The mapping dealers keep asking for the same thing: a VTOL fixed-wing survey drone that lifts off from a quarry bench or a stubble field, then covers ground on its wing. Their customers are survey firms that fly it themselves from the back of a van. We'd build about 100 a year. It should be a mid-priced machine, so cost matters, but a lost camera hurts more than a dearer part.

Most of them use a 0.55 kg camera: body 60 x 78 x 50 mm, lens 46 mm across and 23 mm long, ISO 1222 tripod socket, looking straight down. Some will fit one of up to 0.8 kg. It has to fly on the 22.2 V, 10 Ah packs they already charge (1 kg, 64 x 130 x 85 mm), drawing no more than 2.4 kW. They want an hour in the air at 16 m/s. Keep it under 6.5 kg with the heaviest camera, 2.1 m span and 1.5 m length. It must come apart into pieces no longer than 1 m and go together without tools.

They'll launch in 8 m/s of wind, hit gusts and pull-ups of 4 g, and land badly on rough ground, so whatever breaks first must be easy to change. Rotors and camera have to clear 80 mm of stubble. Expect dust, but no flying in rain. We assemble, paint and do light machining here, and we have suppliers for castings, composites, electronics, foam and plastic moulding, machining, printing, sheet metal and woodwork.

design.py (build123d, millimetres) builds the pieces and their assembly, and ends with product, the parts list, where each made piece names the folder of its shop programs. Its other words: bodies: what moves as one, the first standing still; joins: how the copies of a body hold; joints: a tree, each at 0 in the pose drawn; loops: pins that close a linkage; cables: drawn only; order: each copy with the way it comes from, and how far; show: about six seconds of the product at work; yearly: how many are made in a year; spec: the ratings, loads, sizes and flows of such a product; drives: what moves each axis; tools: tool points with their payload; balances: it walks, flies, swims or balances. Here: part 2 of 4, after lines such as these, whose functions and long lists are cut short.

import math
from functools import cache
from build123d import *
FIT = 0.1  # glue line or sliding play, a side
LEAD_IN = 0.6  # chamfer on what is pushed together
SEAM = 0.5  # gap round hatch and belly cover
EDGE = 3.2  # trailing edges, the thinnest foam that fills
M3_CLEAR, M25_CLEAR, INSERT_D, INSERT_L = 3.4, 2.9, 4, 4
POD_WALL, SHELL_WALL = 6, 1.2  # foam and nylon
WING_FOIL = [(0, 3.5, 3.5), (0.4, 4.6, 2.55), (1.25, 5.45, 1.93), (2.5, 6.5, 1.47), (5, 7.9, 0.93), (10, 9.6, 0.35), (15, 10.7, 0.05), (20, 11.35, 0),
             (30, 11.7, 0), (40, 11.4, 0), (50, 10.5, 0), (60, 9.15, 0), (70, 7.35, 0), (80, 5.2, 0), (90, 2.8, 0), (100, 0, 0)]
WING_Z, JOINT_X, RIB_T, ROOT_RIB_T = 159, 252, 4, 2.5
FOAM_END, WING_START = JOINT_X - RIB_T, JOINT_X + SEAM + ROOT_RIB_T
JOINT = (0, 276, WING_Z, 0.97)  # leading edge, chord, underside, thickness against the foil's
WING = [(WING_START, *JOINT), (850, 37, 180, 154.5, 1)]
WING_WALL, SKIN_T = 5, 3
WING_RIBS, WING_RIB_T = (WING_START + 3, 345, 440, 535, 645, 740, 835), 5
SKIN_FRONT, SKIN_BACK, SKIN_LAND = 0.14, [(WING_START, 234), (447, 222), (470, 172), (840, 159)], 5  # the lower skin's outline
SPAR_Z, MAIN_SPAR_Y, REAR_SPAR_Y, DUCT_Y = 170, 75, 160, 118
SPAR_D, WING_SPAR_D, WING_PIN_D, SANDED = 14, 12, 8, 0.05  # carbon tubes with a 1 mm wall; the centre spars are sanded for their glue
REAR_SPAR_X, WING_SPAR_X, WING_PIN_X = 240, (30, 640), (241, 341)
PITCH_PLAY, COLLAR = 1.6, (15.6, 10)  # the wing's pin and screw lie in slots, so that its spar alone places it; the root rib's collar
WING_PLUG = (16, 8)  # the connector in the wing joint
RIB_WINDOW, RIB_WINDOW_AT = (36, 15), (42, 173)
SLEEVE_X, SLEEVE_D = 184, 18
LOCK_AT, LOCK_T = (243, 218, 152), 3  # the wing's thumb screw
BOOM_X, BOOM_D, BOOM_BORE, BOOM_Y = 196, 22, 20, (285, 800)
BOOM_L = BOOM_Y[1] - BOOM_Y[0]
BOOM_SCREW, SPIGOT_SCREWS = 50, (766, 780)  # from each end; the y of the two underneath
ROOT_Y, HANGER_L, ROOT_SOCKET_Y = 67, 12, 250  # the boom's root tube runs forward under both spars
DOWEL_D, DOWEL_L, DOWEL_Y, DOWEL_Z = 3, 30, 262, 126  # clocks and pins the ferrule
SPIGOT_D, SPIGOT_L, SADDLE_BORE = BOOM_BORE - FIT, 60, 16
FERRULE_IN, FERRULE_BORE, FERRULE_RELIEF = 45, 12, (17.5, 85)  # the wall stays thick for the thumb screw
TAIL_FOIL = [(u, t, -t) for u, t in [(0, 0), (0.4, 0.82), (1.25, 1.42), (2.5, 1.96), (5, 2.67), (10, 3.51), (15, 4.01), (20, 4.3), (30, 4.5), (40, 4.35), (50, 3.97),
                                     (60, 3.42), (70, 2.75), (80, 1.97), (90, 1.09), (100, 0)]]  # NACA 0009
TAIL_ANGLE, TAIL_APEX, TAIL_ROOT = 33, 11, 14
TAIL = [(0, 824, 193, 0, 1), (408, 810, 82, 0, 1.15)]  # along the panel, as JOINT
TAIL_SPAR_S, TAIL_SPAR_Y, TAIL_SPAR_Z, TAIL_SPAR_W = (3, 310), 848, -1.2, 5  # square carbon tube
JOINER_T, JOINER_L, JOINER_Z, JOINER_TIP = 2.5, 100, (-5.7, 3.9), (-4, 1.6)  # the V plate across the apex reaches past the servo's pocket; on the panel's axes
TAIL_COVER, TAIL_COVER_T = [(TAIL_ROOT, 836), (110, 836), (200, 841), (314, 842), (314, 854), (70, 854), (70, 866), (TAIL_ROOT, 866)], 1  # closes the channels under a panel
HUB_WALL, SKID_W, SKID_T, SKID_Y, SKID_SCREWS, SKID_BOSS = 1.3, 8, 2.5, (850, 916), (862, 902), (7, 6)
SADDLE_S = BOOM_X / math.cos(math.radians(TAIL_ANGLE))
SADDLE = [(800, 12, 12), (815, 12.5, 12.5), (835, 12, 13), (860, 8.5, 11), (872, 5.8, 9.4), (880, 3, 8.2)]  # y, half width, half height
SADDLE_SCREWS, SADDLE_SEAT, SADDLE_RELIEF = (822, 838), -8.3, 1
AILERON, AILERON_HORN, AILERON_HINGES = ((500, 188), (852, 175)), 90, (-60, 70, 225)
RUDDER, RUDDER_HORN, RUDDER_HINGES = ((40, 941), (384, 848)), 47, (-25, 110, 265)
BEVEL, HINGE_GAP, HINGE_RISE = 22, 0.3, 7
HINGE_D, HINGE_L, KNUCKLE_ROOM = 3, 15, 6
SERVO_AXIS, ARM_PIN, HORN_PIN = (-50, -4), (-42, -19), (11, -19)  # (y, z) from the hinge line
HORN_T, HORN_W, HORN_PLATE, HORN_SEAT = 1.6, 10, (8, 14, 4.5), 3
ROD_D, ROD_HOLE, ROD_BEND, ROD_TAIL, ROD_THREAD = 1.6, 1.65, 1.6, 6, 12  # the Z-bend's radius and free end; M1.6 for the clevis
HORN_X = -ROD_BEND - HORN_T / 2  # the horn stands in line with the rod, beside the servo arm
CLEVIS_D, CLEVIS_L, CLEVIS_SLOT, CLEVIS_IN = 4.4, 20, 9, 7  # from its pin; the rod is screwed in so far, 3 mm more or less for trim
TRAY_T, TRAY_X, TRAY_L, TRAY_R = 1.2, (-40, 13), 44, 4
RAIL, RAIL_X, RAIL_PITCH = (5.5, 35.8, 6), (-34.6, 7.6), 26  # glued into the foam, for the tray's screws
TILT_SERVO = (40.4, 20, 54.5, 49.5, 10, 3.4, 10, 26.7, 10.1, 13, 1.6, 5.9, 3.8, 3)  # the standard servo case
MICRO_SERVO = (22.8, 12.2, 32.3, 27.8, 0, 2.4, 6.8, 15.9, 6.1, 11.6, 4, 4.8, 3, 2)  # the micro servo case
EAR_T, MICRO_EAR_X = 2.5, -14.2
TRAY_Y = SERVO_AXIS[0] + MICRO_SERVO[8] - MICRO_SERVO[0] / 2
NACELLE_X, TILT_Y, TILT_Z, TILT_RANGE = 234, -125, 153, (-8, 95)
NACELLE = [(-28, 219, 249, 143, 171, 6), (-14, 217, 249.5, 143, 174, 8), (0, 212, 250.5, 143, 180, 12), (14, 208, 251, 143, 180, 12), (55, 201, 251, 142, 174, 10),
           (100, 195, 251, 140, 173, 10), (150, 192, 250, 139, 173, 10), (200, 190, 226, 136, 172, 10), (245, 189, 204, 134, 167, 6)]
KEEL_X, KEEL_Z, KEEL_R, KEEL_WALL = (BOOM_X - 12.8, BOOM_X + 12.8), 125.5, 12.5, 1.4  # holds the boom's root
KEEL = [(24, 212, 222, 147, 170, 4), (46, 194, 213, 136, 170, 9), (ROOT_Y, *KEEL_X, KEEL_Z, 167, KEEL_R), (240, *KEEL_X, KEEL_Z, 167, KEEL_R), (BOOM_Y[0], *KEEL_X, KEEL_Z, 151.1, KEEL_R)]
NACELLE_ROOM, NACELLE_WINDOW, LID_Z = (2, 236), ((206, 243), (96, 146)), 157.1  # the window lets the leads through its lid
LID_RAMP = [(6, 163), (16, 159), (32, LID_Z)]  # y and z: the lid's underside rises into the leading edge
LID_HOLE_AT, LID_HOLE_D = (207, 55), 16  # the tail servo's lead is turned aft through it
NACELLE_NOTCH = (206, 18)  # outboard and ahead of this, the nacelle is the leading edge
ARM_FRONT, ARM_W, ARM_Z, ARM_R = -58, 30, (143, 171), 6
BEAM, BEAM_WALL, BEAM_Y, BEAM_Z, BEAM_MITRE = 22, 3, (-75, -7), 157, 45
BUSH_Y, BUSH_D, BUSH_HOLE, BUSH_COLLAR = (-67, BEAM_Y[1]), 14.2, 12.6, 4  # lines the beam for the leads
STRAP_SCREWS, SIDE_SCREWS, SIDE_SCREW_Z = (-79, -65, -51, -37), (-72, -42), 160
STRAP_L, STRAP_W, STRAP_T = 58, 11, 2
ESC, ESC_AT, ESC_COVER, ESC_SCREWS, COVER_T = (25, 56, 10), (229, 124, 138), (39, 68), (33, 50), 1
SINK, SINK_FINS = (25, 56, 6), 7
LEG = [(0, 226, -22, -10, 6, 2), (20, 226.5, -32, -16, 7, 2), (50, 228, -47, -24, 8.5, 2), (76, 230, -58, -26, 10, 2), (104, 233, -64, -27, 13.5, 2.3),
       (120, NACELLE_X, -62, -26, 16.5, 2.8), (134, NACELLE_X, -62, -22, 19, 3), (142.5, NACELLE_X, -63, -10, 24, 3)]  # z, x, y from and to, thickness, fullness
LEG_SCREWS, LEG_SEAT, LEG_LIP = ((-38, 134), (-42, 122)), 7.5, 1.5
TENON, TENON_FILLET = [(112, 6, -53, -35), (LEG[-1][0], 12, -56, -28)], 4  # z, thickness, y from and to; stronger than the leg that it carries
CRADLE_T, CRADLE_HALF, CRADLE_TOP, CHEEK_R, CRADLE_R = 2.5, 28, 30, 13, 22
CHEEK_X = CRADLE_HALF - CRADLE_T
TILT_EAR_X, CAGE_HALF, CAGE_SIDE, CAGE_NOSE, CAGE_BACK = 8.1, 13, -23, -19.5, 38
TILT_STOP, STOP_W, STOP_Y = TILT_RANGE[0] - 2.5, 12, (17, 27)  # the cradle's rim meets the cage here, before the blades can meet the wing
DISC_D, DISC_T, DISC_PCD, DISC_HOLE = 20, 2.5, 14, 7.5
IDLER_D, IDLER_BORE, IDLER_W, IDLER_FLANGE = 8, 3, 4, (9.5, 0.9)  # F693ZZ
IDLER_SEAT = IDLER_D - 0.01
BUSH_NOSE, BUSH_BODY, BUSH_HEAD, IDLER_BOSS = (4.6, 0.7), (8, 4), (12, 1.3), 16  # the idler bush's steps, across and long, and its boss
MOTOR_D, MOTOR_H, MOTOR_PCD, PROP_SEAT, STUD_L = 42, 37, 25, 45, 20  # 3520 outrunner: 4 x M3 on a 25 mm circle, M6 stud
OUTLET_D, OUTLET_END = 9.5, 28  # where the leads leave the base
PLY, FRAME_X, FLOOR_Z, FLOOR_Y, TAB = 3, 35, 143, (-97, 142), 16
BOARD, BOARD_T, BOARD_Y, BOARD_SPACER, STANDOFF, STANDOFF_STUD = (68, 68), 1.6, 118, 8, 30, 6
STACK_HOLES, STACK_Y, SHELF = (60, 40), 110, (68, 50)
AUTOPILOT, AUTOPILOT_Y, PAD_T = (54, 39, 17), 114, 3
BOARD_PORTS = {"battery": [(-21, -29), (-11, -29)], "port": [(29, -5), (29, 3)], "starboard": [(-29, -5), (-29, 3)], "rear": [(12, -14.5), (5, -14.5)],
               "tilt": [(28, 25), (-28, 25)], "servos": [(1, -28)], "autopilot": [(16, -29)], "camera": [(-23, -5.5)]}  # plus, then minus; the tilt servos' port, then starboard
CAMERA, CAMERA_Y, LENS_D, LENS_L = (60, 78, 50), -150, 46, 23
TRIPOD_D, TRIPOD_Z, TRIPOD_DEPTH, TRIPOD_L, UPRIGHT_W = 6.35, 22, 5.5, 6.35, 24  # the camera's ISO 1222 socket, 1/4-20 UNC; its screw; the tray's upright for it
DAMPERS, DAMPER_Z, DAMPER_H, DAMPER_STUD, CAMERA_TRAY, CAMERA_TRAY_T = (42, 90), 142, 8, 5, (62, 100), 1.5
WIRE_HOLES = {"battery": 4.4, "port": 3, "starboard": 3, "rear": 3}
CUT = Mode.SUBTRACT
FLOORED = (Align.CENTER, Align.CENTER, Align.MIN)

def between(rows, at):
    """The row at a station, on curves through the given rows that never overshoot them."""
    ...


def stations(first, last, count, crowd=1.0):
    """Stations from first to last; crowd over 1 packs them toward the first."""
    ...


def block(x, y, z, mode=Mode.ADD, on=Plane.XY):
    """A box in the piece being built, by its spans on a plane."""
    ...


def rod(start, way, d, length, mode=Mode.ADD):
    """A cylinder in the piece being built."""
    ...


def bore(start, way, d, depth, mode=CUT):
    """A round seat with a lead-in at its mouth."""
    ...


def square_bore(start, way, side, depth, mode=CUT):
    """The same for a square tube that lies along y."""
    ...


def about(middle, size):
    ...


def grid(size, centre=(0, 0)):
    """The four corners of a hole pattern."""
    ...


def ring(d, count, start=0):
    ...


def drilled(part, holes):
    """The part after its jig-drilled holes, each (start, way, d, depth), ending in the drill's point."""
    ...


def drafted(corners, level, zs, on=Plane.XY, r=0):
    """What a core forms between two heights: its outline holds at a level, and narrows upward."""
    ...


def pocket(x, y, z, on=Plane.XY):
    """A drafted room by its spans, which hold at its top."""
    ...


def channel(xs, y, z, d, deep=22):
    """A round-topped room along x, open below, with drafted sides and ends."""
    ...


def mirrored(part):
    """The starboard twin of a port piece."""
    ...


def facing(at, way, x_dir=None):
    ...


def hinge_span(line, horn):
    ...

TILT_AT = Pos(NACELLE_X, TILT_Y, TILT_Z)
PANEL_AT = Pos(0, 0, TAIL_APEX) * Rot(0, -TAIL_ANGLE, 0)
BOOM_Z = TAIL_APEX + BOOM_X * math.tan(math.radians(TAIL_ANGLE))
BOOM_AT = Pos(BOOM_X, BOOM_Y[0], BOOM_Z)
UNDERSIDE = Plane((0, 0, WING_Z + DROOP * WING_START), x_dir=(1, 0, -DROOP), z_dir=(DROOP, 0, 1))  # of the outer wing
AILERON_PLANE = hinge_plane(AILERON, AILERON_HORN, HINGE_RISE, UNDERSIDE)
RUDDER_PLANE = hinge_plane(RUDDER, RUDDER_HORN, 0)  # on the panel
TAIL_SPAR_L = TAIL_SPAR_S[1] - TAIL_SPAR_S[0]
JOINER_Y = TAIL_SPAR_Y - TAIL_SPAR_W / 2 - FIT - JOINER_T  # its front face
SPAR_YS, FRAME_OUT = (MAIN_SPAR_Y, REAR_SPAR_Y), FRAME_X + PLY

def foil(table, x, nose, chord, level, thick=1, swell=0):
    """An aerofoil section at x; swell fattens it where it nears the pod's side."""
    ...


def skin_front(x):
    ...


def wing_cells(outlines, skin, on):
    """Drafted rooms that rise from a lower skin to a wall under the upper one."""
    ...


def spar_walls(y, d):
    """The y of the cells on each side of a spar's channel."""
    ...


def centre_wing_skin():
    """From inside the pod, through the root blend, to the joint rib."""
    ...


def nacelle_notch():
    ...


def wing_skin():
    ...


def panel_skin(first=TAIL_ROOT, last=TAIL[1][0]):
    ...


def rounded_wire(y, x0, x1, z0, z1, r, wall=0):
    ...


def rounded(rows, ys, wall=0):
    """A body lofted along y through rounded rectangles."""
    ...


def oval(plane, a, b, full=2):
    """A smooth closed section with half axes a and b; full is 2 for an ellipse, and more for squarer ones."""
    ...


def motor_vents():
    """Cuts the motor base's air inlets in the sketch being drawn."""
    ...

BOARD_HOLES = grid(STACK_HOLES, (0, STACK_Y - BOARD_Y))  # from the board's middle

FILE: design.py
def make_shelf():
    with BuildPart() as shelf:
        with BuildSketch():
            RectangleRounded(*SHELF, 4)
            with Locations((0, AUTOPILOT_Y - STACK_Y)):
                RectangleRounded(24, 18, 5, mode=CUT)
            with Locations((-2, -SHELF[1] / 2)):
                RectangleRounded(46, 19, 3, mode=CUT)  # the board's leads rise here, and the shelf lifts off them
            with Locations(*grid(STACK_HOLES)):
                Circle(M3_CLEAR / 2, mode=CUT)
        extrude(amount=PLY)
    return shelf.part


def make_power_board():
    with BuildPart() as board:
        with BuildSketch():
            Rectangle(*BOARD)
            with Locations(*BOARD_HOLES):
                Circle(1.6, mode=CUT)
            for name, d in WIRE_HOLES.items():
                with Locations(*BOARD_PORTS[name]):
                    Circle(d / 2, mode=CUT)
        extrude(amount=BOARD_T)
    return board.part


UPRIGHT_BEND = CAMERA_TRAY_T - CAMERA[1] / 2  # where the tray's bend begins


def camera_tray_base():
    """What stays flat, up to the upright's bend."""
    with BuildSketch() as base:
        RectangleRounded(*CAMERA_TRAY, 8)
        Circle(LENS_D / 2 + 1, mode=CUT)
        with Locations(*grid(DAMPERS)):
            Circle(M3_CLEAR / 2, mode=CUT)
        with Locations((0, 38)):
            SlotOverall(28, 14, mode=CUT)
        with Locations((0, UPRIGHT_BEND + 2)):
            Rectangle(UPRIGHT_W + 4, 30, align=(Align.CENTER, Align.MAX), mode=CUT)  # bend reliefs
            Rectangle(UPRIGHT_W, 2, align=(Align.CENTER, Align.MAX))
        fillet(base.vertices().group_by(Axis.Y)[0].filter_by_position(Axis.X, -UPRIGHT_W / 2 - 3, UPRIGHT_W / 2 + 3), 3)
    return base.sketch


def camera_tray_upright(length):
    """From the camera screw's hole, so far along y."""
    with BuildSketch() as upright:
        Circle(UPRIGHT_W / 2)
        Rectangle(UPRIGHT_W, length, align=(Align.CENTER, Align.MIN))
        Circle(3.5, mode=CUT)
    return upright.sketch


def make_camera_tray():
    t = CAMERA_TRAY_T
    with BuildPart() as tray:
        extrude(camera_tray_base(), amount=t)
        with BuildSketch(Plane.YZ):
            with Locations((UPRIGHT_BEND, 2 * t)):
                Circle(2 * t)
                Circle(t, mode=CUT)
                Rectangle(2 * t, 2 * t, align=Align.MAX, mode=Mode.INTERSECT)
        extrude(amount=UPRIGHT_W / 2, both=True)
        extrude(facing((0, UPRIGHT_BEND - 2 * t, t + TRIPOD_Z), (0, 1, 0), (1, 0, 0)) * camera_tray_upright(TRIPOD_Z - t), amount=t)
    return tray.part


# ---------------------------------------------------------------- nacelle and tilt unit

ESC_XY = grid(ESC_SCREWS, ESC_AT[:2])
MITRE = Plane((0, BEAM_Y[0], 0), z_dir=(0, 1, math.tan(math.radians(BEAM_MITRE))))  # the beam's front end


def beam_holes(d, depth, ahead):
    """Clearance holes for the beam's screws, in the cage (ahead of the seam) or in the nacelle."""
    tops = [((NACELLE_X, y, ARM_Z[1] + 1), (0, 0, -1)) for y in STRAP_SCREWS if (y < ARM_FRONT) == ahead]
    sides = [((NACELLE_X + s * (ARM_W / 2 + 1), y, SIDE_SCREW_Z), (-s, 0, 0)) for y in SIDE_SCREWS if (y < ARM_FRONT) == ahead for s in (1, -1)]
    return [Solid.make_cylinder(d / 2, depth, Plane(start, z_dir=way)) for start, way in tops + sides]


def rib_openings(x, thick):
    """A window, and the connector's opening."""
    with BuildPart() as openings:
        with BuildSketch(Plane.YZ.offset(x)):
            with Locations((DUCT_Y, SPAR_Z)):
                Rectangle(*(v + 2 * FIT for v in WING_PLUG))
            with Locations(RIB_WINDOW_AT):
                SlotOverall(*RIB_WINDOW)
        extrude(amount=thick)
    return openings.part


def joint_rib(x, thick):
    """The wing's section at the joint."""
    nose, chord, level, fat = JOINT
    with BuildPart() as rib:
        extrude(Face(foil(WING_FOIL, x, nose - FIT, chord + 2 * FIT, level - FIT, fat + 0.006)), amount=thick, dir=(1, 0, 0))
    return rib.part


NACELLE_WAYS = [((NACELLE_X, BEAM_Y[1] - 4, 156), 13.5, 16), ((ESC_AT[0], MAIN_SPAR_Y - 2, 149.8), 13.5, 4), ((215, MAIN_SPAR_Y - 2, 150), 9.5, 4)]  # for leads and their plugs


def keel(first, last, wall=0):
    """Its nose, its straight run and its end, between two y."""
    return [rounded(KEEL, stations(*ys, count), wall) for ys, count in (((first, ROOT_Y), 7), ((ROOT_Y, KEEL[-2][0]), 2), ((KEEL[-2][0], last), 6))]


def leg_tenon(gap=0):
    """Tapers both ways, and flares into the nacelle's floor; with a gap, the leg's socket."""
    (low, tip, *tip_y), (high, root, *root_y) = TENON
    flank = [(tip / 2 + gap, low - 10 * gap), (root / 2 + gap, high), (root / 2 + gap + TENON_FILLET, high), (root / 2 + gap + TENON_FILLET, ARM_Z[0] + 1)]
    with BuildPart() as tenon:
        with BuildSketch(Plane.XZ.offset(-ARM_FRONT).shift_origin((NACELLE_X, ARM_FRONT, 0))) as section:
            Polygon(*flank, *((-x, z) for x, z in flank[::-1]), align=None)
            fillet([v for v in section.vertices() if abs(v.Y - high) < FIT and abs(v.X) < root / 2 + 1], TENON_FILLET)
            fillet(section.vertices().group_by(Axis.Y)[0], 1)  # lead-in
        extrude(amount=ARM_FRONT)
        with BuildSketch(Plane.YZ.offset(NACELLE_X)):
            Polygon((tip_y[0] - gap, low - 1), (tip_y[1] + gap, low - 1), (root_y[1] + gap, ARM_Z[0] + 1), (root_y[0] - gap, ARM_Z[0] + 1), align=None)
        extrude(amount=ARM_W / 2, both=True, mode=Mode.INTERSECT)
    return tenon.part


@cache
def make_port_nacelle():
    esc_x, esc_y, esc_z = ESC_AT
    lock_x, lock_y, lock_z = LOCK_AT
    with BuildPart() as room:
        add(rounded(NACELLE, stations(*NACELLE_ROOM, 16), SHELL_WALL))
        add(keel(KEEL[0][0] + 6, ROOT_SOCKET_Y, KEEL_WALL))
        block((170, 260), (NACELLE_ROOM[0] - 1, NACELLE_NOTCH[1] + 4), (WING_Z + 4, 190), CUT)
        for y in SPAR_YS:  # a bulkhead under each spar, with a hanger for the boom's root
            block((170, 260), about(y, 2.4), (120, 190), CUT)
            block((170, KEEL_X[1] + 1), about(y, HANGER_L), (120, 190), CUT)
        block((170, KEEL_X[1] + 1), (ROOT_Y - 1.5, MAIN_SPAR_Y), (120, 190), CUT)  # the root stops against this
        add([Solid.make_cylinder(3, 9, Plane((x, y, esc_z))) for x, y in ESC_XY], mode=CUT)
        with BuildSketch(Plane.YZ.offset(170)):  # a lid closes the box from end to end, so that the leg's twist reaches the spars in nylon
            Polygon(*LID_RAMP, (BOOM_Y[0], LID_Z), (BOOM_Y[0], 190), (LID_RAMP[0][0], 190), align=None)
        extrude(amount=90, mode=CUT)
    with BuildPart() as arm:
        with BuildSketch(Plane.XZ.offset(-NACELLE[0][0])):
            with Locations((NACELLE_X, sum(ARM_Z) / 2)):
                RectangleRounded(ARM_W, ARM_Z[1] - ARM_Z[0], ARM_R)
        extrude(amount=NACELLE[0][0] - ARM_FRONT)
        block(about(NACELLE_X, LEG[-1][4]), (ARM_FRONT, -12), (LEG[-1][0], ARM_Z[0] + 2))  # the leg bears here
        add(leg_tenon())
        with BuildSketch(Plane.XY.offset(esc_z)):
            with Locations((esc_x, esc_y)):
                RectangleRounded(ESC_COVER[0] + 2, ESC_COVER[1], 5)  # land for the controller's cover
        extrude(amount=8)
    with BuildPart() as rib:
        add(joint_rib(FOAM_END, RIB_T))
        with BuildSketch(Plane.YZ.offset(SLEEVE_X)):  # sleeves on the spars
            with Locations(*((y, SPAR_Z) for y in SPAR_YS)):
                Circle(SLEEVE_D / 2)
        extrude(amount=FOAM_END + 1 - SLEEVE_X)
        for y in SPAR_YS:
            block((SLEEVE_X, FOAM_END + 1), about(y, 4), (LID_Z + FIT, SPAR_Z))
            block((SLEEVE_X, KEEL_X[1]), about(y, HANGER_L - 2), (LID_Z + FIT, SPAR_Z))
        block((lock_x - 6, FOAM_END + 1), about(lock_y, 14), (lock_z, WING_Z - 2 * FIT))  # boss for the wing's thumb screw
        block((FOAM_END + FIT, JOINT_X), about(lock_y, 14), (lock_z, WING_Z + 1))
        chamfer(rib.edges().filter_by(Axis.Y).group_by(Axis.Z)[0].sort_by(Axis.X)[-1], 1)  # leads the wing's tongue in
    with BuildPart() as holes:
        for y, end in zip(SPAR_YS, (JOINT_X, REAR_SPAR_X)):
            bore((SLEEVE_X, y, SPAR_Z), (1, 0, 0), SPAR_D + 2 * FIT, end + SEAM - SLEEVE_X, Mode.ADD)
        for x, amount, taper in ((REAR_SPAR_X, JOINT_X - REAR_SPAR_X, 0), (JOINT_X - LEAD_IN, 2 * LEAD_IN, -45)):  # the wing pin's slot and its lead-in
            with BuildSketch(Plane.YZ.offset(x)):
                with Locations((REAR_SPAR_Y, SPAR_Z)):
                    SlotCenterToCenter(PITCH_PLAY, WING_PIN_D + 2 * FIT)
            extrude(amount=amount, taper=taper)
        for y, z in LEG_SCREWS:
            rod((NACELLE_X - LEG_SEAT, y, z), (1, 0, 0), M3_CLEAR, 2 * LEG_SEAT)
        for start, d, length in NACELLE_WAYS:
            rod(start, (0, 1, 0), d, length)
        for x, y in ESC_XY:
            rod((x, y, esc_z), (0, 0, 1), 1.7, 7)
        bore(LOCK_AT, (0, 0, 1), INSERT_D, 8, Mode.ADD)
        bore(BOOM_AT.position, (0, -1, 0), BOOM_D + 2 * FIT, BOOM_Y[0] - ROOT_Y, Mode.ADD)
        rod((BOOM_X, ROOT_Y + 1, BOOM_Z), (0, -1, 0), BOOM_BORE - 4, 4)  # the tail servo's lead comes out here
        rod((BOOM_X, DOWEL_Y, KEEL_Z - 1), (0, 0, 1), DOWEL_D + FIT, 40)
        rod((NACELLE_NOTCH[0], 9.5, SPAR_Z + 1), (1, 0, 0), 11, FOAM_END - NACELLE_NOTCH[0] - 2)  # lightens the leading edge
        add(beam_holes(M3_CLEAR, 8, False))
        square_bore((NACELLE_X, ARM_FRONT, BEAM_Z), (0, 1, 0), BEAM + 2 * FIT, BEAM_Y[1] - ARM_FRONT, Mode.ADD)
        block(about(esc_x, ESC[0] + 2), about(esc_y, ESC[1] + 4), (esc_z, esc_z + 9))
        block(*NACELLE_WINDOW, about(WING_Z, 6))
        rod((*LID_HOLE_AT, LID_Z - 1), (0, 0, 1), LID_HOLE_D, 4)
        add(rib_openings(FOAM_END - 1, RIB_T + 2))
    with BuildPart() as nacelle:
        add(rounded(NACELLE, stations(NACELLE[0][0], NACELLE[-1][0], 24, 1.3)))
        add(keel(KEEL[0][0], KEEL[-1][0]))
        add(arm.part)
        add(room.part, mode=CUT)
        add(centre_wing_skin() - nacelle_notch(), mode=CUT)
        add(centre_wing_skin() & nacelle_notch())
        add(rib.part)
        add(holes.part, mode=CUT)
    return nacelle.part


def make_starboard_nacelle():
    return mirrored(make_port_nacelle())


BEAM_TAPS = [((0, y, BEAM / 2), (0, 0, -1)) for y in STRAP_SCREWS] + [((s * BEAM / 2, y, SIDE_SCREW_Z - BEAM_Z), (-s, 0, 0)) for y in SIDE_SCREWS for s in (1, -1)]


def make_nacelle_beam():
    with BuildPart() as beam:
        with BuildSketch(Plane.XZ.offset(-BEAM_Y[1])):
            Rectangle(BEAM, BEAM)
            Rectangle(BEAM - 2 * BEAM_WALL, BEAM - 2 * BEAM_WALL, mode=CUT)
        extrude(amount=BEAM_Y[1] - BEAM_Y[0] + BEAM)
        split(bisect_by=MITRE)  # the mitre lets the motor lead in
        for start, way in BEAM_TAPS:
            rod(start, way, 3, BEAM_WALL + 1, CUT)
    return beam.part


def make_beam_bush():
    """Keeps the leads off the beam's edges and screws."""
    front, back = BUSH_Y
    side = about(0, BEAM - 2 * (BEAM_WALL + FIT))
    with BuildPart() as bush:
        for ys in ((front, front + BUSH_COLLAR), (back - BUSH_COLLAR, back)):
            block(side, ys, side)
        fillet(bush.edges().filter_by(Axis.Y), 1)
        rod((0, front, 0), (0, 1, 0), BUSH_D, back - front)
        for y, way in ((front, 1), (back, -1)):
            bore((0, y, 0), (0, way, 0), BUSH_HOLE, back - front - BUSH_COLLAR)
        block(about(0, 5), (front, front + BUSH_COLLAR), (BUSH_D / 2 + FIT, BEAM), CUT)  # room for the screws' tips
        rod((-BEAM / 2, SIDE_SCREWS[1], SIDE_SCREW_Z - BEAM_Z), (1, 0, 0), 4.5, BEAM, CUT)
    return bush.part


def make_strap():
    with BuildPart() as strap:
        with BuildSketch():
            RectangleRounded(STRAP_W, STRAP_L, 3)
            with Locations(*((0, y - ARM_FRONT) for y in STRAP_SCREWS)):
                Circle(M3_CLEAR / 2, mode=CUT)
        extrude(amount=STRAP_T)
    return strap.part


def make_controller_cover():
    with BuildPart() as cover:  # leads the controller's heat out to its sink
        with BuildSketch():
            RectangleRounded(*ESC_COVER, 5)
            with Locations(*grid(ESC_SCREWS)):
                Circle(1.25, mode=CUT)
        extrude(amount=COVER_T)
    return cover.part


@cache
def make_port_leg():
    def blade(low, high, wall):
        rows = [between(LEG, z) for z in stations(low, high, 24)]
        return Solid.make_loft([oval(Plane((x, (y0 + y1) / 2, z)), thick / 2 - wall, (y1 - y0) / 2 - 2.5 * wall, full) for z, x, y0, y1, thick, full in rows])

    with BuildPart() as leg:
        add(blade(0, LEG[-1][0] - LEG_LIP, 0))
        extrude(leg.faces().sort_by(Axis.Z)[-1], amount=LEG_LIP, dir=(0, 0, 1))  # the flare ends in a lip
        add(blade(45, TENON[0][0] - 3, 1.8), mode=CUT)  # the hollow blade gives way before the nacelle's tenon
        add(leg_tenon(FIT), mode=CUT)
        rod((NACELLE_X, sum(TENON[0][2:]) / 2, TENON[0][0]), (0, 0, -1), 5, 6, CUT)  # lets the powder out
        for y, z in LEG_SCREWS:
            rod((NACELLE_X - 10, y, z), (1, 0, 0), M3_CLEAR, 20, CUT)
            for s in (1, -1):
                rod((NACELLE_X + s * LEG_SEAT, y, z), (s, 0, 0), 6.4 if s > 0 else 9, 5, CUT)
    return leg.part


def make_starboard_leg():
    return mirrored(make_port_leg())


def ear_holes(servo):
    """In the servo's own frame."""
    length, _, _, along, abreast, *_, axis = servo[:9]
    return sorted(set(grid((along, abreast), (axis - length / 2, 0))))


TILT_SERVO_AT = facing((TILT_EAR_X, 0, 0), (1, 0, 0), (0, -1, 0))
IDLER_X = -CRADLE_HALF - IDLER_FLANGE[1]  # the bearing's outer face
IDLER_BUSH_L = BUSH_NOSE[1] + BUSH_BODY[1] + BUSH_HEAD[1]


@cache
def make_port_tilt_cage():
    """From the tilt axis."""
    length, width, *_ = TILT_SERVO
    front, floor = -TILT_SERVO[8] - 0.3, TILT_EAR_X - TILT_SERVO[7] - 0.3
    seam, low, high = ARM_FRONT - TILT_Y - 2 * FIT, ARM_Z[0] - TILT_Z, ARM_Z[1] - TILT_Z
    inside = width / 2 + 0.25
    boss = IDLER_X + IDLER_W + BUSH_NOSE[1]
    with BuildPart() as beam_seat:  # ends against the beam's mitre, so that the leads bear on nylon
        square_bore((0, seam, BEAM_Z - TILT_Z), (0, -1, 0), BEAM + 2 * FIT, seam - CAGE_BACK, Mode.ADD)
        split(bisect_by=Plane((0, BEAM_Y[0] - TILT_Y, BEAM_Z - TILT_Z), z_dir=MITRE.z_dir).offset(-3 * FIT))
    with BuildPart() as cage:
        block((CAGE_SIDE, TILT_EAR_X), (-CAGE_HALF, CAGE_BACK), (-CAGE_HALF, CAGE_HALF))
        fillet(cage.edges().filter_by(Axis.Y).group_by(Axis.X)[0], 3)
        for xs, nose in (((3, TILT_EAR_X), CAGE_NOSE), ((-10, -6.5), -16)):  # ribs round the servo's nose
            with BuildSketch(Plane.YZ.offset(xs[0])):
                RectangleRounded(-2 * nose, 2 * CAGE_HALF, 3)
            extrude(amount=xs[1] - xs[0])
        with BuildSketch(Plane.YZ.offset(-ARM_W / 2 + 2)):
            Polygon((20, CAGE_HALF), (CAGE_BACK, CAGE_HALF), (CAGE_BACK, high), (30, high), align=None)  # ramp up to the strap
        extrude(amount=TILT_EAR_X + ARM_W / 2 - 2)
        block(about(0, STOP_W), STOP_Y, (CAGE_HALF + 2, CRADLE_TOP - CRADLE_T), on=Plane.XY.rotated((TILT_STOP, 0, 0)))  # the aft stop, under the motor's seat
        add(Solid.make_loft([rounded_wire(CAGE_BACK, CAGE_SIDE, ARM_W / 2, -CAGE_HALF, high, ARM_R), rounded_wire(CAGE_BACK + 9, -ARM_W / 2, ARM_W / 2, low, high, ARM_R),
                             rounded_wire(seam, -ARM_W / 2, ARM_W / 2, low, high, ARM_R)], ruled=True))
        rod((CAGE_SIDE, 0, 0), (-1, 0, 0), IDLER_BOSS, CAGE_SIDE - boss)
        block((floor, 20), (front, front + length + 0.6), (-inside, inside), CUT)
        for xs in ((floor, -10), (-6.5, 3)):  # windows, front and below
            block(xs, (-CAGE_HALF - 1, 22), (-CAGE_HALF - 1, inside), CUT)
        for along, abreast in ear_holes(TILT_SERVO):
            rod((TILT_EAR_X, -along, abreast), (-1, 0, 0), 6, 7.5)
            rod((TILT_EAR_X, -along, abreast), (-1, 0, 0), 2.4, 8, CUT)
        with BuildSketch(Plane.YZ.offset(boss + BUSH_BODY[1])):  # the idler bush goes in from the servo's side, and its hexagon can't turn
            RegularPolygon(BUSH_HEAD[0] / 2 + FIT, 6, major_radius=False, rotation=30)
        extrude(amount=BUSH_HEAD[1] + 1, mode=CUT)
        bore((boss + BUSH_BODY[1], 0, 0), (-1, 0, 0), BUSH_BODY[0] + 2 * FIT, BUSH_BODY[1] + 1)
        add(beam_seat.part, mode=CUT)
        add([TILT_AT.inverse() * hole for hole in beam_holes(M3_CLEAR, 8, True)], mode=CUT)
        rod((0, 22, -22.5), (0, 10, 7), 11.5, 46, CUT)  # the motor lead comes in from below
        rod((-11, 31, 0), (14, 23, 4), 11.5, 28, CUT)  # the servo's lead, with room for its plug
        block((floor + 1, TILT_EAR_X), (front + length, front + length + 5), about(0, 4.4), CUT)  # the plug slides in here with the servo
    return cage.part


def make_starboard_tilt_cage():
    return mirrored(make_port_tilt_cage())

def make_idler_bush():
    """Along z from the shoulder that the idler's inner ring is screwed against, so that the screw clamps no nylon."""
    with BuildPart() as bush:
        with BuildSketch(Plane.XY.offset(IDLER_BUSH_L)):
            RegularPolygon(BUSH_HEAD[0] / 2, 6, major_radius=False)
        extrude(amount=-BUSH_HEAD[1])
        rod((0, 0, BUSH_NOSE[1]), (0, 0, 1), *BUSH_BODY)
        chamfer(bush.edges().group_by(Axis.Z)[0], LEAD_IN / 2)
        rod((0, 0, 0), (0, 0, 1), *BUSH_NOSE)
        rod((0, 0, 0), (0, 0, 1), 3, IDLER_BUSH_L, CUT)
    return bush.part


def cradle_top(half):
    """The motor's seat, with a band to each side."""
    with BuildSketch() as top:
        Circle(CRADLE_R)
        Rectangle(2 * half, 2 * CHEEK_R)
        fillet([v for v in top.vertices() if abs(v.X) < CRADLE_R and abs(v.Y) > 1], 4)
        Circle(5, mode=CUT)
        motor_vents()
        with Locations(*ring(MOTOR_PCD, 4, 45)):
            Circle(M3_CLEAR / 2, mode=CUT)
    return top.sketch


def make_cradle():
    """From the tilt axis; the servo drives the cheek at +x."""
    with BuildPart() as cradle:
        with BuildSketch(Plane.XZ) as section:
            with Locations((0, CRADLE_TOP / 2)):
                Rectangle(2 * CRADLE_HALF, CRADLE_TOP)
            with Locations((0, CRADLE_TOP / 2 - CRADLE_T)):
                Rectangle(2 * CHEEK_X, CRADLE_TOP, mode=CUT)
            fillet(section.vertices().group_by(Axis.Y)[-1], 2 * CRADLE_T)
            fillet(section.vertices().filter_by_position(Axis.Y, CRADLE_TOP - CRADLE_T - FIT, CRADLE_TOP - CRADLE_T + FIT), CRADLE_T)
        extrude(amount=CHEEK_R, both=True)
        for s in (1, -1):
            rod((s * CHEEK_X, 0, 0), (s, 0, 0), 2 * CHEEK_R, CRADLE_T)
        flat = CHEEK_X - CRADLE_T
        block((-flat, flat), (-CRADLE_R, CRADLE_R), (0, CRADLE_TOP), CUT)
        extrude(Pos(0, 0, CRADLE_TOP - CRADLE_T) * cradle_top(flat), amount=CRADLE_T)
        rod((0, 0, 0), (-1, 0, 0), IDLER_SEAT, CRADLE_HALF, CUT)
        chamfer(cradle.faces().sort_by(Axis.X)[0].inner_wires().edges(), LEAD_IN / 2)
        rod((0, 0, 0), (1, 0, 0), DISC_HOLE, CRADLE_HALF, CUT)
        for y, z in ring(DISC_PCD, 4):
            rod((0, y, z), (1, 0, 0), M25_CLEAR, CRADLE_HALF, CUT)
    return cradle.part


FERRULE_DOWEL = ((SPIGOT_D / 2, 0, DOWEL_Y - BOOM_Y[0] + FERRULE_IN), (-1, 0, 0), DOWEL_D + FIT, SPIGOT_D + 1)  # in line with the thumb screw's thread


def make_boom_ferrule():
    """Along z, from the end that is glued into the boom's root."""
    length = FERRULE_IN + SPIGOT_L
    with BuildPart() as ferrule:
        Cylinder(SPIGOT_D / 2, length, align=FLOORED)
        chamfer(ferrule.edges().filter_by(GeomType.CIRCLE), LEAD_IN)
        Cylinder(FERRULE_BORE / 2, length, align=FLOORED, mode=CUT)
        rod((0, 0, FERRULE_IN + BOOM_SCREW), (1, 0, 0), 3, SPIGOT_D, CUT)
    return drilled(ferrule.part, [((0, 0, 0), (0, 0, 1), *FERRULE_RELIEF), FERRULE_DOWEL])


# ---------------------------------------------------------------- wings, tail and control surfaces


def hinge_holes(plane, places, side):
    """For the hinges' shanks and knuckles: side 1 in the moving surface, -1 ahead of it."""
    starts = [plane.from_local_coords((x, 0, 0)) for x in places]
    return [(start, plane.y_dir * side, d, depth) for start in starts for d, depth in ((HINGE_D + FIT, HINGE_L + 1), (KNUCKLE_ROOM, 3))]


def control_surface(skin, plane, span, faces):
    """The part of a skin behind a hinge line, in the hinge's frame, with its bevels and the horn's seat."""
    bevel = 30 * math.tan(math.radians(BEVEL))
    with BuildPart() as surface:
        with BuildSketch(Plane.YZ.offset(span[0] + 1)):
            Polygon((HINGE_GAP, 0), (HINGE_GAP + bevel, -30), (120, -30), (120, 30), (HINGE_GAP + bevel, 30), align=None)
        extrude(amount=span[1] - span[0] - 2)
        add(plane.location.inverse() * skin, mode=Mode.INTERSECT)
        block(about(HORN_X, HORN_T + 2 * FIT), about(HORN_PIN[0], HORN_W + 2 * FIT), (-20, 20), CUT)
        for s in faces:
            block(about(HORN_X, HORN_PLATE[0] + 2 * FIT), (0, HORN_PIN[0] + HORN_PLATE[1] / 2 + FIT), sorted((s * HORN_SEAT, s * 20)), CUT)
    return surface.part


SERVO_BAY = (RAIL_X[0] + RAIL[0] / 2, RAIL_X[1] - RAIL[0] / 2)  # between the rails
SERVO_ROOM = (about(sum(RAIL_X) / 2, RAIL_X[1] - RAIL_X[0] + RAIL[0] + 2 * FIT), about(TRAY_Y, RAIL[1] + 2 * FIT), (-20, RAIL[2] - HINGE_RISE + FIT))
TRAY_SCREWS = [(x, y) for x in RAIL_X for y in about(0, RAIL_PITCH)]


def skin_outline():
    return [(x, skin_front(x)) for x in (WING_START, SKIN_BACK[-1][0])] + SKIN_BACK[::-1]


@cache
def wing_outside():
    with BuildPart() as wing:
        add(wing_skin())
        block(hinge_span(AILERON, AILERON_HORN), (-HINGE_GAP, 120), (-30, 30), CUT, AILERON_PLANE)
    return wing.part


@cache
def wing_inside():
    """Rebate for the lower skin, cells between the ribs, and channels for spar, pin and lead."""

    def back(x, first):
        (x0, y0), (x1, y1) = SKIN_BACK[:2] if first else SKIN_BACK[2:]
        return y0 + (y1 - y0) * (x - x0) / (x1 - x0) - SKIN_LAND

    outlines = []
    for k, (x0, x1) in enumerate(zip(WING_RIBS, WING_RIBS[1:])):
        xs = (x0 + WING_RIB_T / 2, x1 - WING_RIB_T / 2)
        edges = [[skin_front(x) + SKIN_LAND / 2 for x in xs]]
        for y, d, end in ((MAIN_SPAR_Y, WING_SPAR_D, WING_SPAR_X[1]), (REAR_SPAR_Y, WING_PIN_D, WING_PIN_X[1])):
            if x0 < end:
                edges += [[at, at] for at in spar_walls(y, d)]
        edges.append([back(x, k < 2) for x in xs])
        outlines += [[*zip(xs, ahead), *zip(xs[::-1], behind[::-1])] for ahead, behind in zip(edges[::2], edges[1::2]) if behind[1] - ahead[1] > 10]
    hanging = Plane(AILERON_PLANE.origin, x_dir=AILERON_PLANE.x_dir, z_dir=-AILERON_PLANE.z_dir)
    with BuildPart() as cells:
        add(wing_cells(outlines, Solid.make_loft([foil(WING_FOIL, *row) for row in WING]), UNDERSIDE))
        for xs in ((SERVO_ROOM[0][0] - WING_WALL, SERVO_BAY[0]), (SERVO_BAY[1], SERVO_ROOM[0][1] + WING_WALL)):  # two ribs carry the servo's rails
            add(pocket(xs, about(-TRAY_Y, RAIL[1] + 2 * WING_WALL + 1), (-25, HINGE_RISE - SKIN_T + 1), hanging), mode=CUT)
    with BuildPart() as room:
        add(drafted(skin_outline(), SKIN_T + 4, (-5, SKIN_T), UNDERSIDE))
        add(cells.part)
        add(pocket(*SERVO_ROOM, AILERON_PLANE))
        add(channel((JOINT_X, WING_START + COLLAR[1] + SEAM), MAIN_SPAR_Y, SPAR_Z, COLLAR[0] + 2 * FIT))
        add(channel((JOINT_X, WING_SPAR_X[1] + FIT), MAIN_SPAR_Y, SPAR_Z, WING_SPAR_D + 2 * FIT))
        add(channel((JOINT_X, WING_PIN_X[1] + FIT), REAR_SPAR_Y, SPAR_Z, WING_PIN_D + 2 * FIT))
        add(channel((JOINT_X, WING_RIBS[3] + WING_RIB_T), DUCT_Y, SPAR_Z - 2, 8))
        add(pocket((JOINT_X, WING_RIBS[0] + WING_RIB_T), about(DUCT_Y, WING_PLUG[0] + 2), (WING_Z - 12, SPAR_Z + WING_PLUG[1] / 2 + 1)))
    return room.part


@cache
def wing_moulding():
    with BuildPart() as wing:
        add(wing_outside())
        add(wing_inside(), mode=CUT)
    return wing.part


WING_HOLES = hinge_holes(AILERON_PLANE, AILERON_HINGES, -1)


@cache
def make_port_wing():
    return drilled(wing_moulding(), WING_HOLES)


def make_starboard_wing():
    return mirrored(make_port_wing())


def make_lower_skin():
    """Closes the wing's cells; turned over for starboard."""
    with BuildPart() as skin:
        with BuildSketch():
            Polygon(*((x + FIT, y) for x, y in skin_outline()), align=None)
            corners = [AILERON_PLANE.from_local_coords((x, y, 0)) for x in SERVO_ROOM[0] for y in SERVO_ROOM[1]]
            Polygon(*((UNDERSIDE.to_local_coords(corners[k]).X, corners[k].Y) for k in (0, 2, 3, 1)), align=None, mode=CUT)
        extrude(amount=SKIN_T / 2, both=True)
    return skin.part


@cache
def make_port_root_rib():
    x, y, z = LOCK_AT
    with BuildPart() as rib:
        add(joint_rib(WING_START - ROOT_RIB_T, ROOT_RIB_T))
        add(rib_openings(WING_START - ROOT_RIB_T, ROOT_RIB_T), mode=CUT)
        block((WING_START - ROOT_RIB_T, WING_START), about(y, 14), (z - LOCK_T, WING_Z + 1))
        with BuildSketch(Plane.XY.offset(z)):  # tongue for the thumb screw
            with Locations((x, y)):
                Circle(7)
                Rectangle(WING_START - x, 14, align=(Align.MIN, Align.CENTER))
                SlotCenterToCenter(PITCH_PLAY, M3_CLEAR, rotation=90, mode=CUT)
        extrude(amount=-LOCK_T)
        with BuildSketch(Plane.XZ.offset(-y)):  # gusset behind it
            Polygon((WING_START, z - LOCK_T), (WING_START + 7, WING_Z - 2 * FIT), (WING_START, WING_Z - 2 * FIT), align=None)
        extrude(amount=2, both=True)
        rod((WING_START, MAIN_SPAR_Y, SPAR_Z), (1, 0, 0), *COLLAR)
        for at, d, collar in ((MAIN_SPAR_Y, WING_SPAR_D, COLLAR[1]), (REAR_SPAR_Y, WING_PIN_D, 0)):
            bore((WING_START + collar, at, SPAR_Z), (-1, 0, 0), d + 2 * FIT, collar + 5)
    return rib.part


def make_starboard_root_rib():
    return mirrored(make_port_root_rib())


@cache
def aileron_moulding():
    return control_surface(wing_skin(), AILERON_PLANE, hinge_span(AILERON, AILERON_HORN), (1,))


AILERON_HOLES = hinge_holes(Plane.XY, AILERON_HINGES, 1)


def make_port_aileron():
    return drilled(aileron_moulding(), AILERON_HOLES)


def make_starboard_aileron():
    return mirrored(make_port_aileron())


@cache
def panel_outside():
    """Along x from the tail's apex, z square to the panel."""
    with BuildPart() as panel:
        add(panel_skin())
        block(hinge_span(RUDDER, RUDDER_HORN), (-HINGE_GAP, 120), (-30, 30), CUT, RUDDER_PLANE)
    return panel.part


TRAY_RECESS = (about(sum(TRAY_X) / 2, TRAY_X[1] - TRAY_X[0] + 1), about(TRAY_Y, TRAY_L + 1))
LEAD_ROOF = -3.3  # over the servo's lead, where it crosses from the saddle


def above_cover(depth):
    """The panel's skin, raised so far."""
    return panel_skin(0).moved(Pos(0, 0, depth))


@cache
def panel_inside():
    """Rebate for the cover, channels for spar, joiner and lead, and the servo's pocket, all open below."""
    with BuildPart() as room:
        add(drafted(TAIL_COVER, 0, (-20, -2)))
        add(above_cover(TAIL_COVER_T + FIT), mode=CUT)
        add(pocket((TAIL_SPAR_S[0], TAIL_SPAR_S[1] + FIT), about(TAIL_SPAR_Y, TAIL_SPAR_W + 2 * FIT), (-20, TAIL_SPAR_Z + TAIL_SPAR_W / 2 + FIT)))
        add(pocket((TAIL_SPAR_S[0], JOINER_L + 1), (JOINER_Y - FIT, JOINER_Y + JOINER_T + FIT), (-20, JOINER_Z[1] + FIT)))
        for wide, front in ((4, TAIL[1][1]), (8, TAIL_SPAR_Y - 6)):  # from the saddle
            add(pocket((SADDLE_S - 4 - wide, SADDLE_S - 4), (front, TAIL_SPAR_Y), (-20, LEAD_ROOF)))
        add(pocket(*SERVO_ROOM, RUDDER_PLANE))
        add(pocket(SERVO_BAY, about(TRAY_Y, RAIL[1] - 2 * FIT), (-20, 2.5), RUDDER_PLANE))
        add(pocket(*TRAY_RECESS, (-20, -HINGE_RISE), RUDDER_PLANE))
        add(pocket((-30, -22), (-89.5, SERVO_ROOM[1][0] + 1), (-20, -1.8), RUDDER_PLANE))
    return room.part


@cache
def panel_moulding():
    with BuildPart() as panel:
        add(panel_outside())
        add(panel_inside(), mode=CUT)
    return panel.part


PANEL_HOLES = hinge_holes(RUDDER_PLANE, RUDDER_HINGES, -1) + [((SADDLE_S, y, 7), (0, 0, -1), 2.5, 15) for y in SADDLE_SCREWS]


def make_port_tail_panel():
    return drilled(panel_moulding(), PANEL_HOLES)


def make_starboard_tail_panel():
    return mirrored(make_port_tail_panel())


@cache
def make_port_tail_cover():
    """Flush with the panel's underside; shuts in the spar, the joiner and the servo's lead."""
    with BuildPart() as cover:
        with BuildSketch():
            Polygon(*TAIL_COVER, align=None)
            offset(amount=-FIT, kind=Kind.INTERSECTION)
        extrude(amount=-20)
        with BuildSketch(RUDDER_PLANE):
            with Locations((sum(TRAY_X) / 2, TRAY_Y)):
                RectangleRounded(TRAY_X[1] - TRAY_X[0] + 2 * SEAM, TRAY_L + 2 * SEAM, TRAY_R + SEAM)  # clears the servo's tray, and leaves no notch
        extrude(amount=-20, mode=CUT)
        add(panel_skin(0), mode=Mode.INTERSECT)
        add(above_cover(TAIL_COVER_T), mode=CUT)
    return cover.part


def make_starboard_tail_cover():
    return mirrored(make_port_tail_cover())


@cache
def ruddervator_moulding():
    return control_surface(panel_skin(), RUDDER_PLANE, hinge_span(RUDDER, RUDDER_HORN), (1, -1))


RUDDERVATOR_HOLES = hinge_holes(Plane.XY, RUDDER_HINGES, 1)


def make_ruddervator():
    return drilled(ruddervator_moulding(), RUDDERVATOR_HOLES)


PANEL_UP = Vector(math.sin(math.radians(TAIL_ANGLE)), 0, math.cos(math.radians(TAIL_ANGLE)))  # the upright, on the panel
SADDLE_INSERT = Vector(SADDLE_S, BOOM_Y[1] - BOOM_SCREW, 0) + PANEL_UP * (SPIGOT_D / 2 - 0.5)


@cache
def make_port_tail_saddle():
    """On the panel's axes."""
    tip = (SADDLE_S, BOOM_Y[1] - SPIGOT_L, 0)
    with BuildPart() as relief:  # the lower jaw bears on the foam, and can't pinch the cover onto the servo's lead
        with BuildSketch():
            Polygon(*TAIL_COVER, align=None)
            offset(amount=SADDLE_RELIEF, kind=Kind.INTERSECTION)
        extrude(amount=-20)
        add(above_cover(-SADDLE_RELIEF), mode=Mode.INTERSECT)
    with BuildPart() as saddle:
        rod(tip, (0, 1, 0), SPIGOT_D - 2 * FIT, SPIGOT_L + 1)
        chamfer(saddle.edges().filter_by(GeomType.CIRCLE).sort_by(Axis.Y)[0], LEAD_IN)
        rows = [between(SADDLE, y) for y in stations(SADDLE[0][0], SADDLE[-1][0], 10)]
        add(Solid.make_loft([oval(Plane((SADDLE_S, y, 0), x_dir=(1, 0, 0), z_dir=(0, 1, 0)), a, b) for y, a, b in rows]))
        add([panel_skin(), relief.part], mode=CUT)
        rod(tip, (0, 1, 0), SADDLE_BORE, SPIGOT_L + 11, CUT)
        rod(SADDLE_INSERT - PANEL_UP * 0.5, -PANEL_UP, 8, 5)
        rod(SADDLE_INSERT + PANEL_UP, -PANEL_UP, INSERT_D, 8, CUT)
        block((SADDLE_S - 8, SADDLE_S - 3.5), (BOOM_Y[1] + 2, 834), (-6.3, 2.2), CUT)  # the servo lead passes under the leading edge
        for y in SPIGOT_SCREWS:
            rod(Vector(SADDLE_S, y, 0) - PANEL_UP * (SADDLE_BORE / 2 + 1), PANEL_UP, 5.5, 4.5)
            rod((SADDLE_S, y, 0), -PANEL_UP, 1.7, SPIGOT_D, CUT)
        for y in SADDLE_SCREWS:
            rod((SADDLE_S, y, SADDLE_SEAT), (0, 0, -1), 4.6, 6, CUT)
            rod((SADDLE_S, y, SADDLE_SEAT), (0, 0, 1), 2.5, 8, CUT)
            rod((SADDLE_S, y, 0), (0, 0, 1), 1.7, 11.4, CUT)
    return saddle.part


def make_starboard_tail_saddle():
    return mirrored(make_port_tail_saddle())


def tail_cell(ys):
    """A room through the hub between two y, a wall inside its skin, on the panel's axes."""
    _, nose, chord, _, thick = between(TAIL, TAIL_ROOT)
    halves = [(y, chord * thick * between(TAIL_FOIL, 100 * (y - nose) / chord)[1] / 100 + EDGE / 2 * (y - nose) / chord - HUB_WALL) for y in stations(*ys, 8)]
    with BuildPart() as cell:
        with BuildSketch(Plane.YZ.offset(-12)):
            with BuildLine():
                upper, lower = Spline(*halves), Spline(*((y, -z) for y, z in halves))
                for end in (0, 1):
                    Line(upper @ end, lower @ end)
            make_face()
        extrude(amount=TAIL_ROOT + 13)
    return cell.part


def make_tail_hub():
    """Fairs the panels together at the apex, round the joiner and the spars' ends."""
    boss_d, boss_h = SKID_BOSS
    with BuildPart() as room:
        add([PANEL_AT * tail_cell(ys) for ys in ((828, JOINER_Y - 2), (TAIL_SPAR_Y + 5, 948), (950, 1002))])
        block((-30, 30), (800, 1050), (-20, SKID_T + HUB_WALL), CUT)
        for y in SKID_SCREWS:
            rod((0, y, 0), (0, 0, 1), boss_d + 2.6, boss_h + 2, CUT)
            rod((0, y, 0), (0, 0, 1), 5.5, 30, CUT)
    with BuildPart() as hub:
        add(PANEL_AT * panel_skin(-10, TAIL_ROOT))
        add(room.part, mode=CUT)
        block((TAIL_SPAR_S[0] - SEAM, TAIL_ROOT), about(TAIL_SPAR_Y, TAIL_SPAR_W + 2 * FIT), about(TAIL_SPAR_Z, TAIL_SPAR_W + 2 * FIT), CUT, Plane(PANEL_AT))
        block((-12, TAIL_ROOT), (JOINER_Y - FIT, JOINER_Y + JOINER_T + FIT), (-20, JOINER_Z[1] + FIT), CUT, Plane(PANEL_AT))
        block((0, 3), (JOINER_Y - FIT, JOINER_Y + JOINER_T + FIT), (0, TAIL_APEX + JOINER_Z[1] + 2.6), CUT)  # for the joiner's rounded corner
        block((-30, 0), (800, 1050), (-20, 40), CUT)
        block((-30, 30), (800, 1050), (-20, SKID_T), CUT)
        mirror(about=Plane.YZ)
        for y in SKID_SCREWS:
            rod((0, y, 0), (0, 0, 1), boss_d + 2 * FIT, boss_h, CUT)
            rod((0, y, 0), (0, 0, 1), 1.7, 15, CUT)
    return hub.part


def make_tail_joiner():
    """Carries the spars' moment across the apex; drawn in (x, z)."""

    def corner(z, s=None):
        point = Plane(PANEL_AT).from_local_coords((z * math.tan(math.radians(TAIL_ANGLE)) if s is None else s, 0, z))
        return (point.X, point.Z)

    (low, high), (tip_low, tip_high) = JOINER_Z, JOINER_TIP
    arm = [corner(low, JOINER_L / 2), corner(tip_low, JOINER_L), corner(tip_high, JOINER_L), corner(high, JOINER_L / 2)]
    with BuildPart() as joiner:
        with BuildSketch() as outline:
            Polygon(corner(low), *arm, corner(high), *((-x, z) for x, z in arm[::-1]), align=None)
            fillet(outline.vertices().filter_by_position(Axis.X, -1, 1), 5)
        extrude(amount=JOINER_T)
    return joiner.part


SKID_SEAT = SKID_BOSS[1] - 1.8  # the screws' heads lie deep, clear of the wear


def make_skid():
    """The third foot, changed when it is worn."""
    boss_d, boss_h = SKID_BOSS
    with BuildPart() as skid:
        with BuildSketch():
            with Locations((0, sum(SKID_Y) / 2)):
                SlotOverall(SKID_Y[1] - SKID_Y[0], SKID_W, rotation=90)
        extrude(amount=SKID_T)
        chamfer(skid.edges().group_by(Axis.Z)[0], 1)
        with Locations(*((0, y) for y in SKID_SCREWS)):
            Cylinder(boss_d / 2, boss_h, align=FLOORED)
            Cylinder(2.3, SKID_SEAT, align=FLOORED, mode=CUT)
            Cylinder(1.25, boss_h, align=FLOORED, mode=CUT)
    return skid.part


def make_servo_tray():
    """In the hinge's frame, from the middle of the servo's case."""
    length, width, ears, pitch, *_ = MICRO_SERVO
    floor = SERVO_AXIS[1] - width / 2 - FIT
    x0, x1 = SERVO_BAY
    with BuildPart() as tray:
        with BuildSketch(Plane.XY.offset(-HINGE_RISE)):
            with Locations((sum(TRAY_X) / 2, 0)):
                RectangleRounded(TRAY_X[1] - TRAY_X[0], TRAY_L, TRAY_R)
            with Locations(*TRAY_SCREWS):
                Circle(1.25, mode=CUT)
        extrude(amount=-TRAY_T)
        with BuildSketch(Plane.XY.offset(-HINGE_RISE - TRAY_T)):
            with Locations(((x0 - 4) / 2, 0)):
                RectangleRounded(-4 - x0, ears + 6, 3)  # blister over the case
        extrude(amount=floor + HINGE_RISE)
        block((MICRO_EAR_X - 7, MICRO_EAR_X), about(0, ears + 2), (-HINGE_RISE, 1.5))  # posts for the ears
        block((x0 + 1, -7), about(0, length + 0.4), (floor, 5), CUT)
        block((-8, -3), about(0, length + 0.4), (floor, 5), CUT)
        block((MICRO_EAR_X, MICRO_EAR_X + EAR_T + 0.3), about(0, ears + 0.6), (floor, 5), CUT)
        block((-3.3, x1 - 2), about(0, TRAY_L - 8), (-20, 5), CUT)  # the arm swings here
        for y in about(0, pitch):
            rod((MICRO_EAR_X, y, SERVO_AXIS[1]), (-1, 0, 0), 1.7, 7, CUT)
    return tray.part


def make_tray_rail():
    with BuildPart() as rail:
        Box(*RAIL, align=FLOORED)
        chamfer(rail.faces().sort_by(Axis.Z)[-1].edges(), LEAD_IN)
        with GridLocations(0, RAIL_PITCH, 1, 2):
            Cylinder(0.85, RAIL[2], align=FLOORED, mode=CUT)
    return rail.part


def make_horn():
    """In the hinge's frame; goes through the surface from above."""
    y, z = HORN_PIN
    with BuildPart() as horn:
        with BuildSketch(Plane.YZ):
            Polygon((y - HORN_W / 2, HORN_SEAT), (y - HORN_W / 2, -HINGE_RISE), (y - 2.8, z), (y + 2.8, z), (y + HORN_W / 2, -HINGE_RISE), (y + HORN_W / 2, HORN_SEAT), align=None)
            with Locations(HORN_PIN):
                Circle(2.8)
                Circle(ROD_HOLE / 2, mode=CUT)
        extrude(amount=HORN_T / 2, both=True)
        block(about(0, HORN_PLATE[0]), about(y, HORN_PLATE[1]), (HORN_SEAT, HORN_SEAT + HORN_PLATE[2]))
        chamfer(horn.faces().sort_by(Axis.Z)[-1].edges(), 1)
    return horn.part


ROD_L = HORN_PIN[0] - ARM_PIN[0] - CLEVIS_L + CLEVIS_IN


def make_pushrod():
    """Along y, from the Z-bend that hooks it in the servo arm to the thread for the clevis. Once both are hooked in, neither can turn, so the thread needs no lock nut."""
    with BuildPart() as pushrod:
        with BuildLine():
            FilletPolyline((-HORN_X, -ROD_TAIL), (-HORN_X, 0), (HORN_X, 0), (HORN_X, ROD_L), radius=ROD_BEND)
        with BuildSketch(Plane((-HORN_X, -ROD_TAIL, 0), z_dir=(0, 1, 0))):
            Circle(ROD_D / 2)
        sweep()
    return pushrod.part


# ---------------------------------------------------------------- bought parts


def make_button_screw(d, length):
    head, high, key = {2.5: (4.7, 1.4, 1.5), 3: (5.7, 1.65, 2), TRIPOD_D: (11.1, 3.4, 4)}[d]
    with BuildPart() as screw:
        with BuildSketch(Plane.XZ):
            with BuildLine():
                Polyline((head / 5, high), (0, high), (0, -length), (d / 2 - 0.3, -length), (d / 2, 0.3 - length), (d / 2, 0), (head / 2, 0), (head / 2, 0.25))
                RadiusArc((head / 2, 0.25), (head / 5, high), -head / 2)
            make_face()
        revolve(axis=Axis.Z)
        with BuildSketch(Plane.XY.offset(high)):
            RegularPolygon(key / 2, 6, major_radius=False)
        extrude(amount=-1, mode=CUT)
    return screw.part


def make_tapping_screw(d, length):
    head, high = {2.2: (4.2, 1.8), 2.9: (5.5, 2.4)}[d]
    with BuildPart() as screw:
        with BuildSketch(Plane.XZ):
            Polygon((0, high), (0, -length), (0.1 * d, -length), (d / 2, 0.8 * d - length), (d / 2, 0), (head / 2, 0), (head / 2, 0.6 * high), (head / 3, high), align=None)
        revolve(axis=Axis.Z)
        for size in ((d, 0.5), (0.5, d)):
            block(about(0, size[0]), about(0, size[1]), (high - 1, high), CUT)
    return screw.part


def make_thumb_screw(length):
    with BuildPart() as screw:
        Cylinder(6, 2.5, align=FLOORED)
        chamfer(screw.edges().filter_by(GeomType.CIRCLE), 0.3)
        with PolarLocations(6, 24):
            Box(0.6, 0.6, 6, rotation=(0, 0, 45), mode=CUT)
        rod((0, 0, 0), (0, 0, -1), 3, length)
    return screw.part


def make_tube(d, inside, length):
    """Sleeves, bearings and collars, standing on z = 0."""
    with BuildPart() as tube:
        Cylinder(d / 2, length, align=FLOORED)
        if inside:
            Cylinder(inside / 2, length, align=FLOORED, mode=CUT)
    return tube.part


def make_carbon_tube(d, inside, length):
    with BuildPart() as tube:
        add(make_tube(d, inside, length))
        chamfer(tube.edges().filter_by(GeomType.CIRCLE), LEAD_IN / 2)
    return tube.part


def make_insert():
    with BuildPart() as insert:
        rod((0, 0, 0), (0, 0, -1), INSERT_D, INSERT_L)
        rod((0, 0, 0), (0, 0, -1), 3, INSERT_L, CUT)
    return insert.part


def make_nut(d, flats, high, collar=0):
    with BuildPart() as nut:
        with BuildSketch():
            RegularPolygon(flats / 2, 6, major_radius=False)
        extrude(amount=high)
        if collar:
            rod((0, 0, high), (0, 0, 1), flats - 0.5, collar)
        rod((0, 0, 0), (0, 0, 1), d, high + collar, CUT)
    return nut.part


def make_standoff():
    with BuildPart() as standoff:
        add(make_nut(3, 5.5, STANDOFF))
        rod((0, 0, 0), (0, 0, 1), 3, STANDOFF - 8)
        rod((0, 0, 0), (0, 0, -1), 3, STANDOFF_STUD)
    return standoff.part


def make_boom():
    with BuildPart() as boom:
        add(make_carbon_tube(BOOM_D, BOOM_BORE, BOOM_L))
        for z in (BOOM_SCREW, BOOM_L - BOOM_SCREW):
            rod((0, 0, z), (1, 0, 0), M3_CLEAR, BOOM_D, CUT)
        for y in SPIGOT_SCREWS:
            rod((0, 0, y - BOOM_Y[0]), (-1, 0, 0), 2.5, BOOM_D, CUT)
    return boom.part


def make_boom_root():
    with BuildPart() as root:
        add(make_carbon_tube(BOOM_D, BOOM_BORE, BOOM_Y[0] - ROOT_Y))
        rod((-BOOM_D, 0, DOWEL_Y - ROOT_Y), (1, 0, 0), DOWEL_D + FIT, 2 * BOOM_D, CUT)
    return root.part


def make_dowel():
    with BuildPart() as dowel:
        Cylinder(DOWEL_D / 2, DOWEL_L, align=FLOORED)
        chamfer(dowel.edges().filter_by(GeomType.CIRCLE), 0.3)
    return dowel.part


def make_tail_spar():
    with BuildPart() as spar:
        Box(TAIL_SPAR_W, TAIL_SPAR_W, TAIL_SPAR_L, align=FLOORED)
        chamfer(spar.faces().filter_by(Axis.Z).edges(), LEAD_IN / 2)
        Cylinder(TAIL_SPAR_W / 2 - 1, TAIL_SPAR_L, align=FLOORED, mode=CUT)
    return spar.part


def make_heat_sink():
    """Its back on z = 0, the fins along y."""
    wide, long, high = SINK
    with BuildPart() as sink:
        Box(wide, long, 1.2, align=FLOORED)
        with GridLocations((wide - 1) / (SINK_FINS - 1), 0, SINK_FINS, 1):
            Box(1, long, high, align=FLOORED)
    return sink.part


def make_motor_base():
    with BuildPart() as base:
        with BuildSketch():
            Circle(MOTOR_D / 2)
            motor_vents()
        extrude(amount=4.5)
        chamfer(base.edges().group_by(Axis.Z)[0].sort_by(SortBy.LENGTH)[-1], 0.8)
        Cylinder(7, 30, align=FLOORED)  # the bearing tube carries the stator
        Cylinder(4, 30, align=FLOORED, mode=CUT)
        for z, way in ((5.5, -1), (25, 1)):
            rod((0, 0, z), (0, 0, way), 11, 6, CUT)
        for x, y in ring(MOTOR_PCD, 4, 45):
            rod((x, y, 0), (0, 0, 1), 3, 4.5, CUT)
        block((-4.5, 4.5), (2 - OUTLET_END, -19), (0.5, 4.5))  # the three leads, in their heat-shrink
        rod((0, -OUTLET_END, OUTLET_D / 2), (0, 1, 0), OUTLET_D, OUTLET_END - MOTOR_D / 2 - 1)
    return base.part


def make_motor_stator():
    with BuildPart() as stator:
        with BuildSketch(Plane.XY.offset(9)):
            Circle(17.5)
            with PolarLocations(14.5, 12, 15):
                Rectangle(9, 1.6, mode=CUT)  # between the twelve teeth
        extrude(amount=20)
        with Locations((0, 0, 19)), PolarLocations(13, 12):
            Box(6, 4.4, 25)  # coils
        Cylinder(7, 70, mode=CUT)
    return stator.part
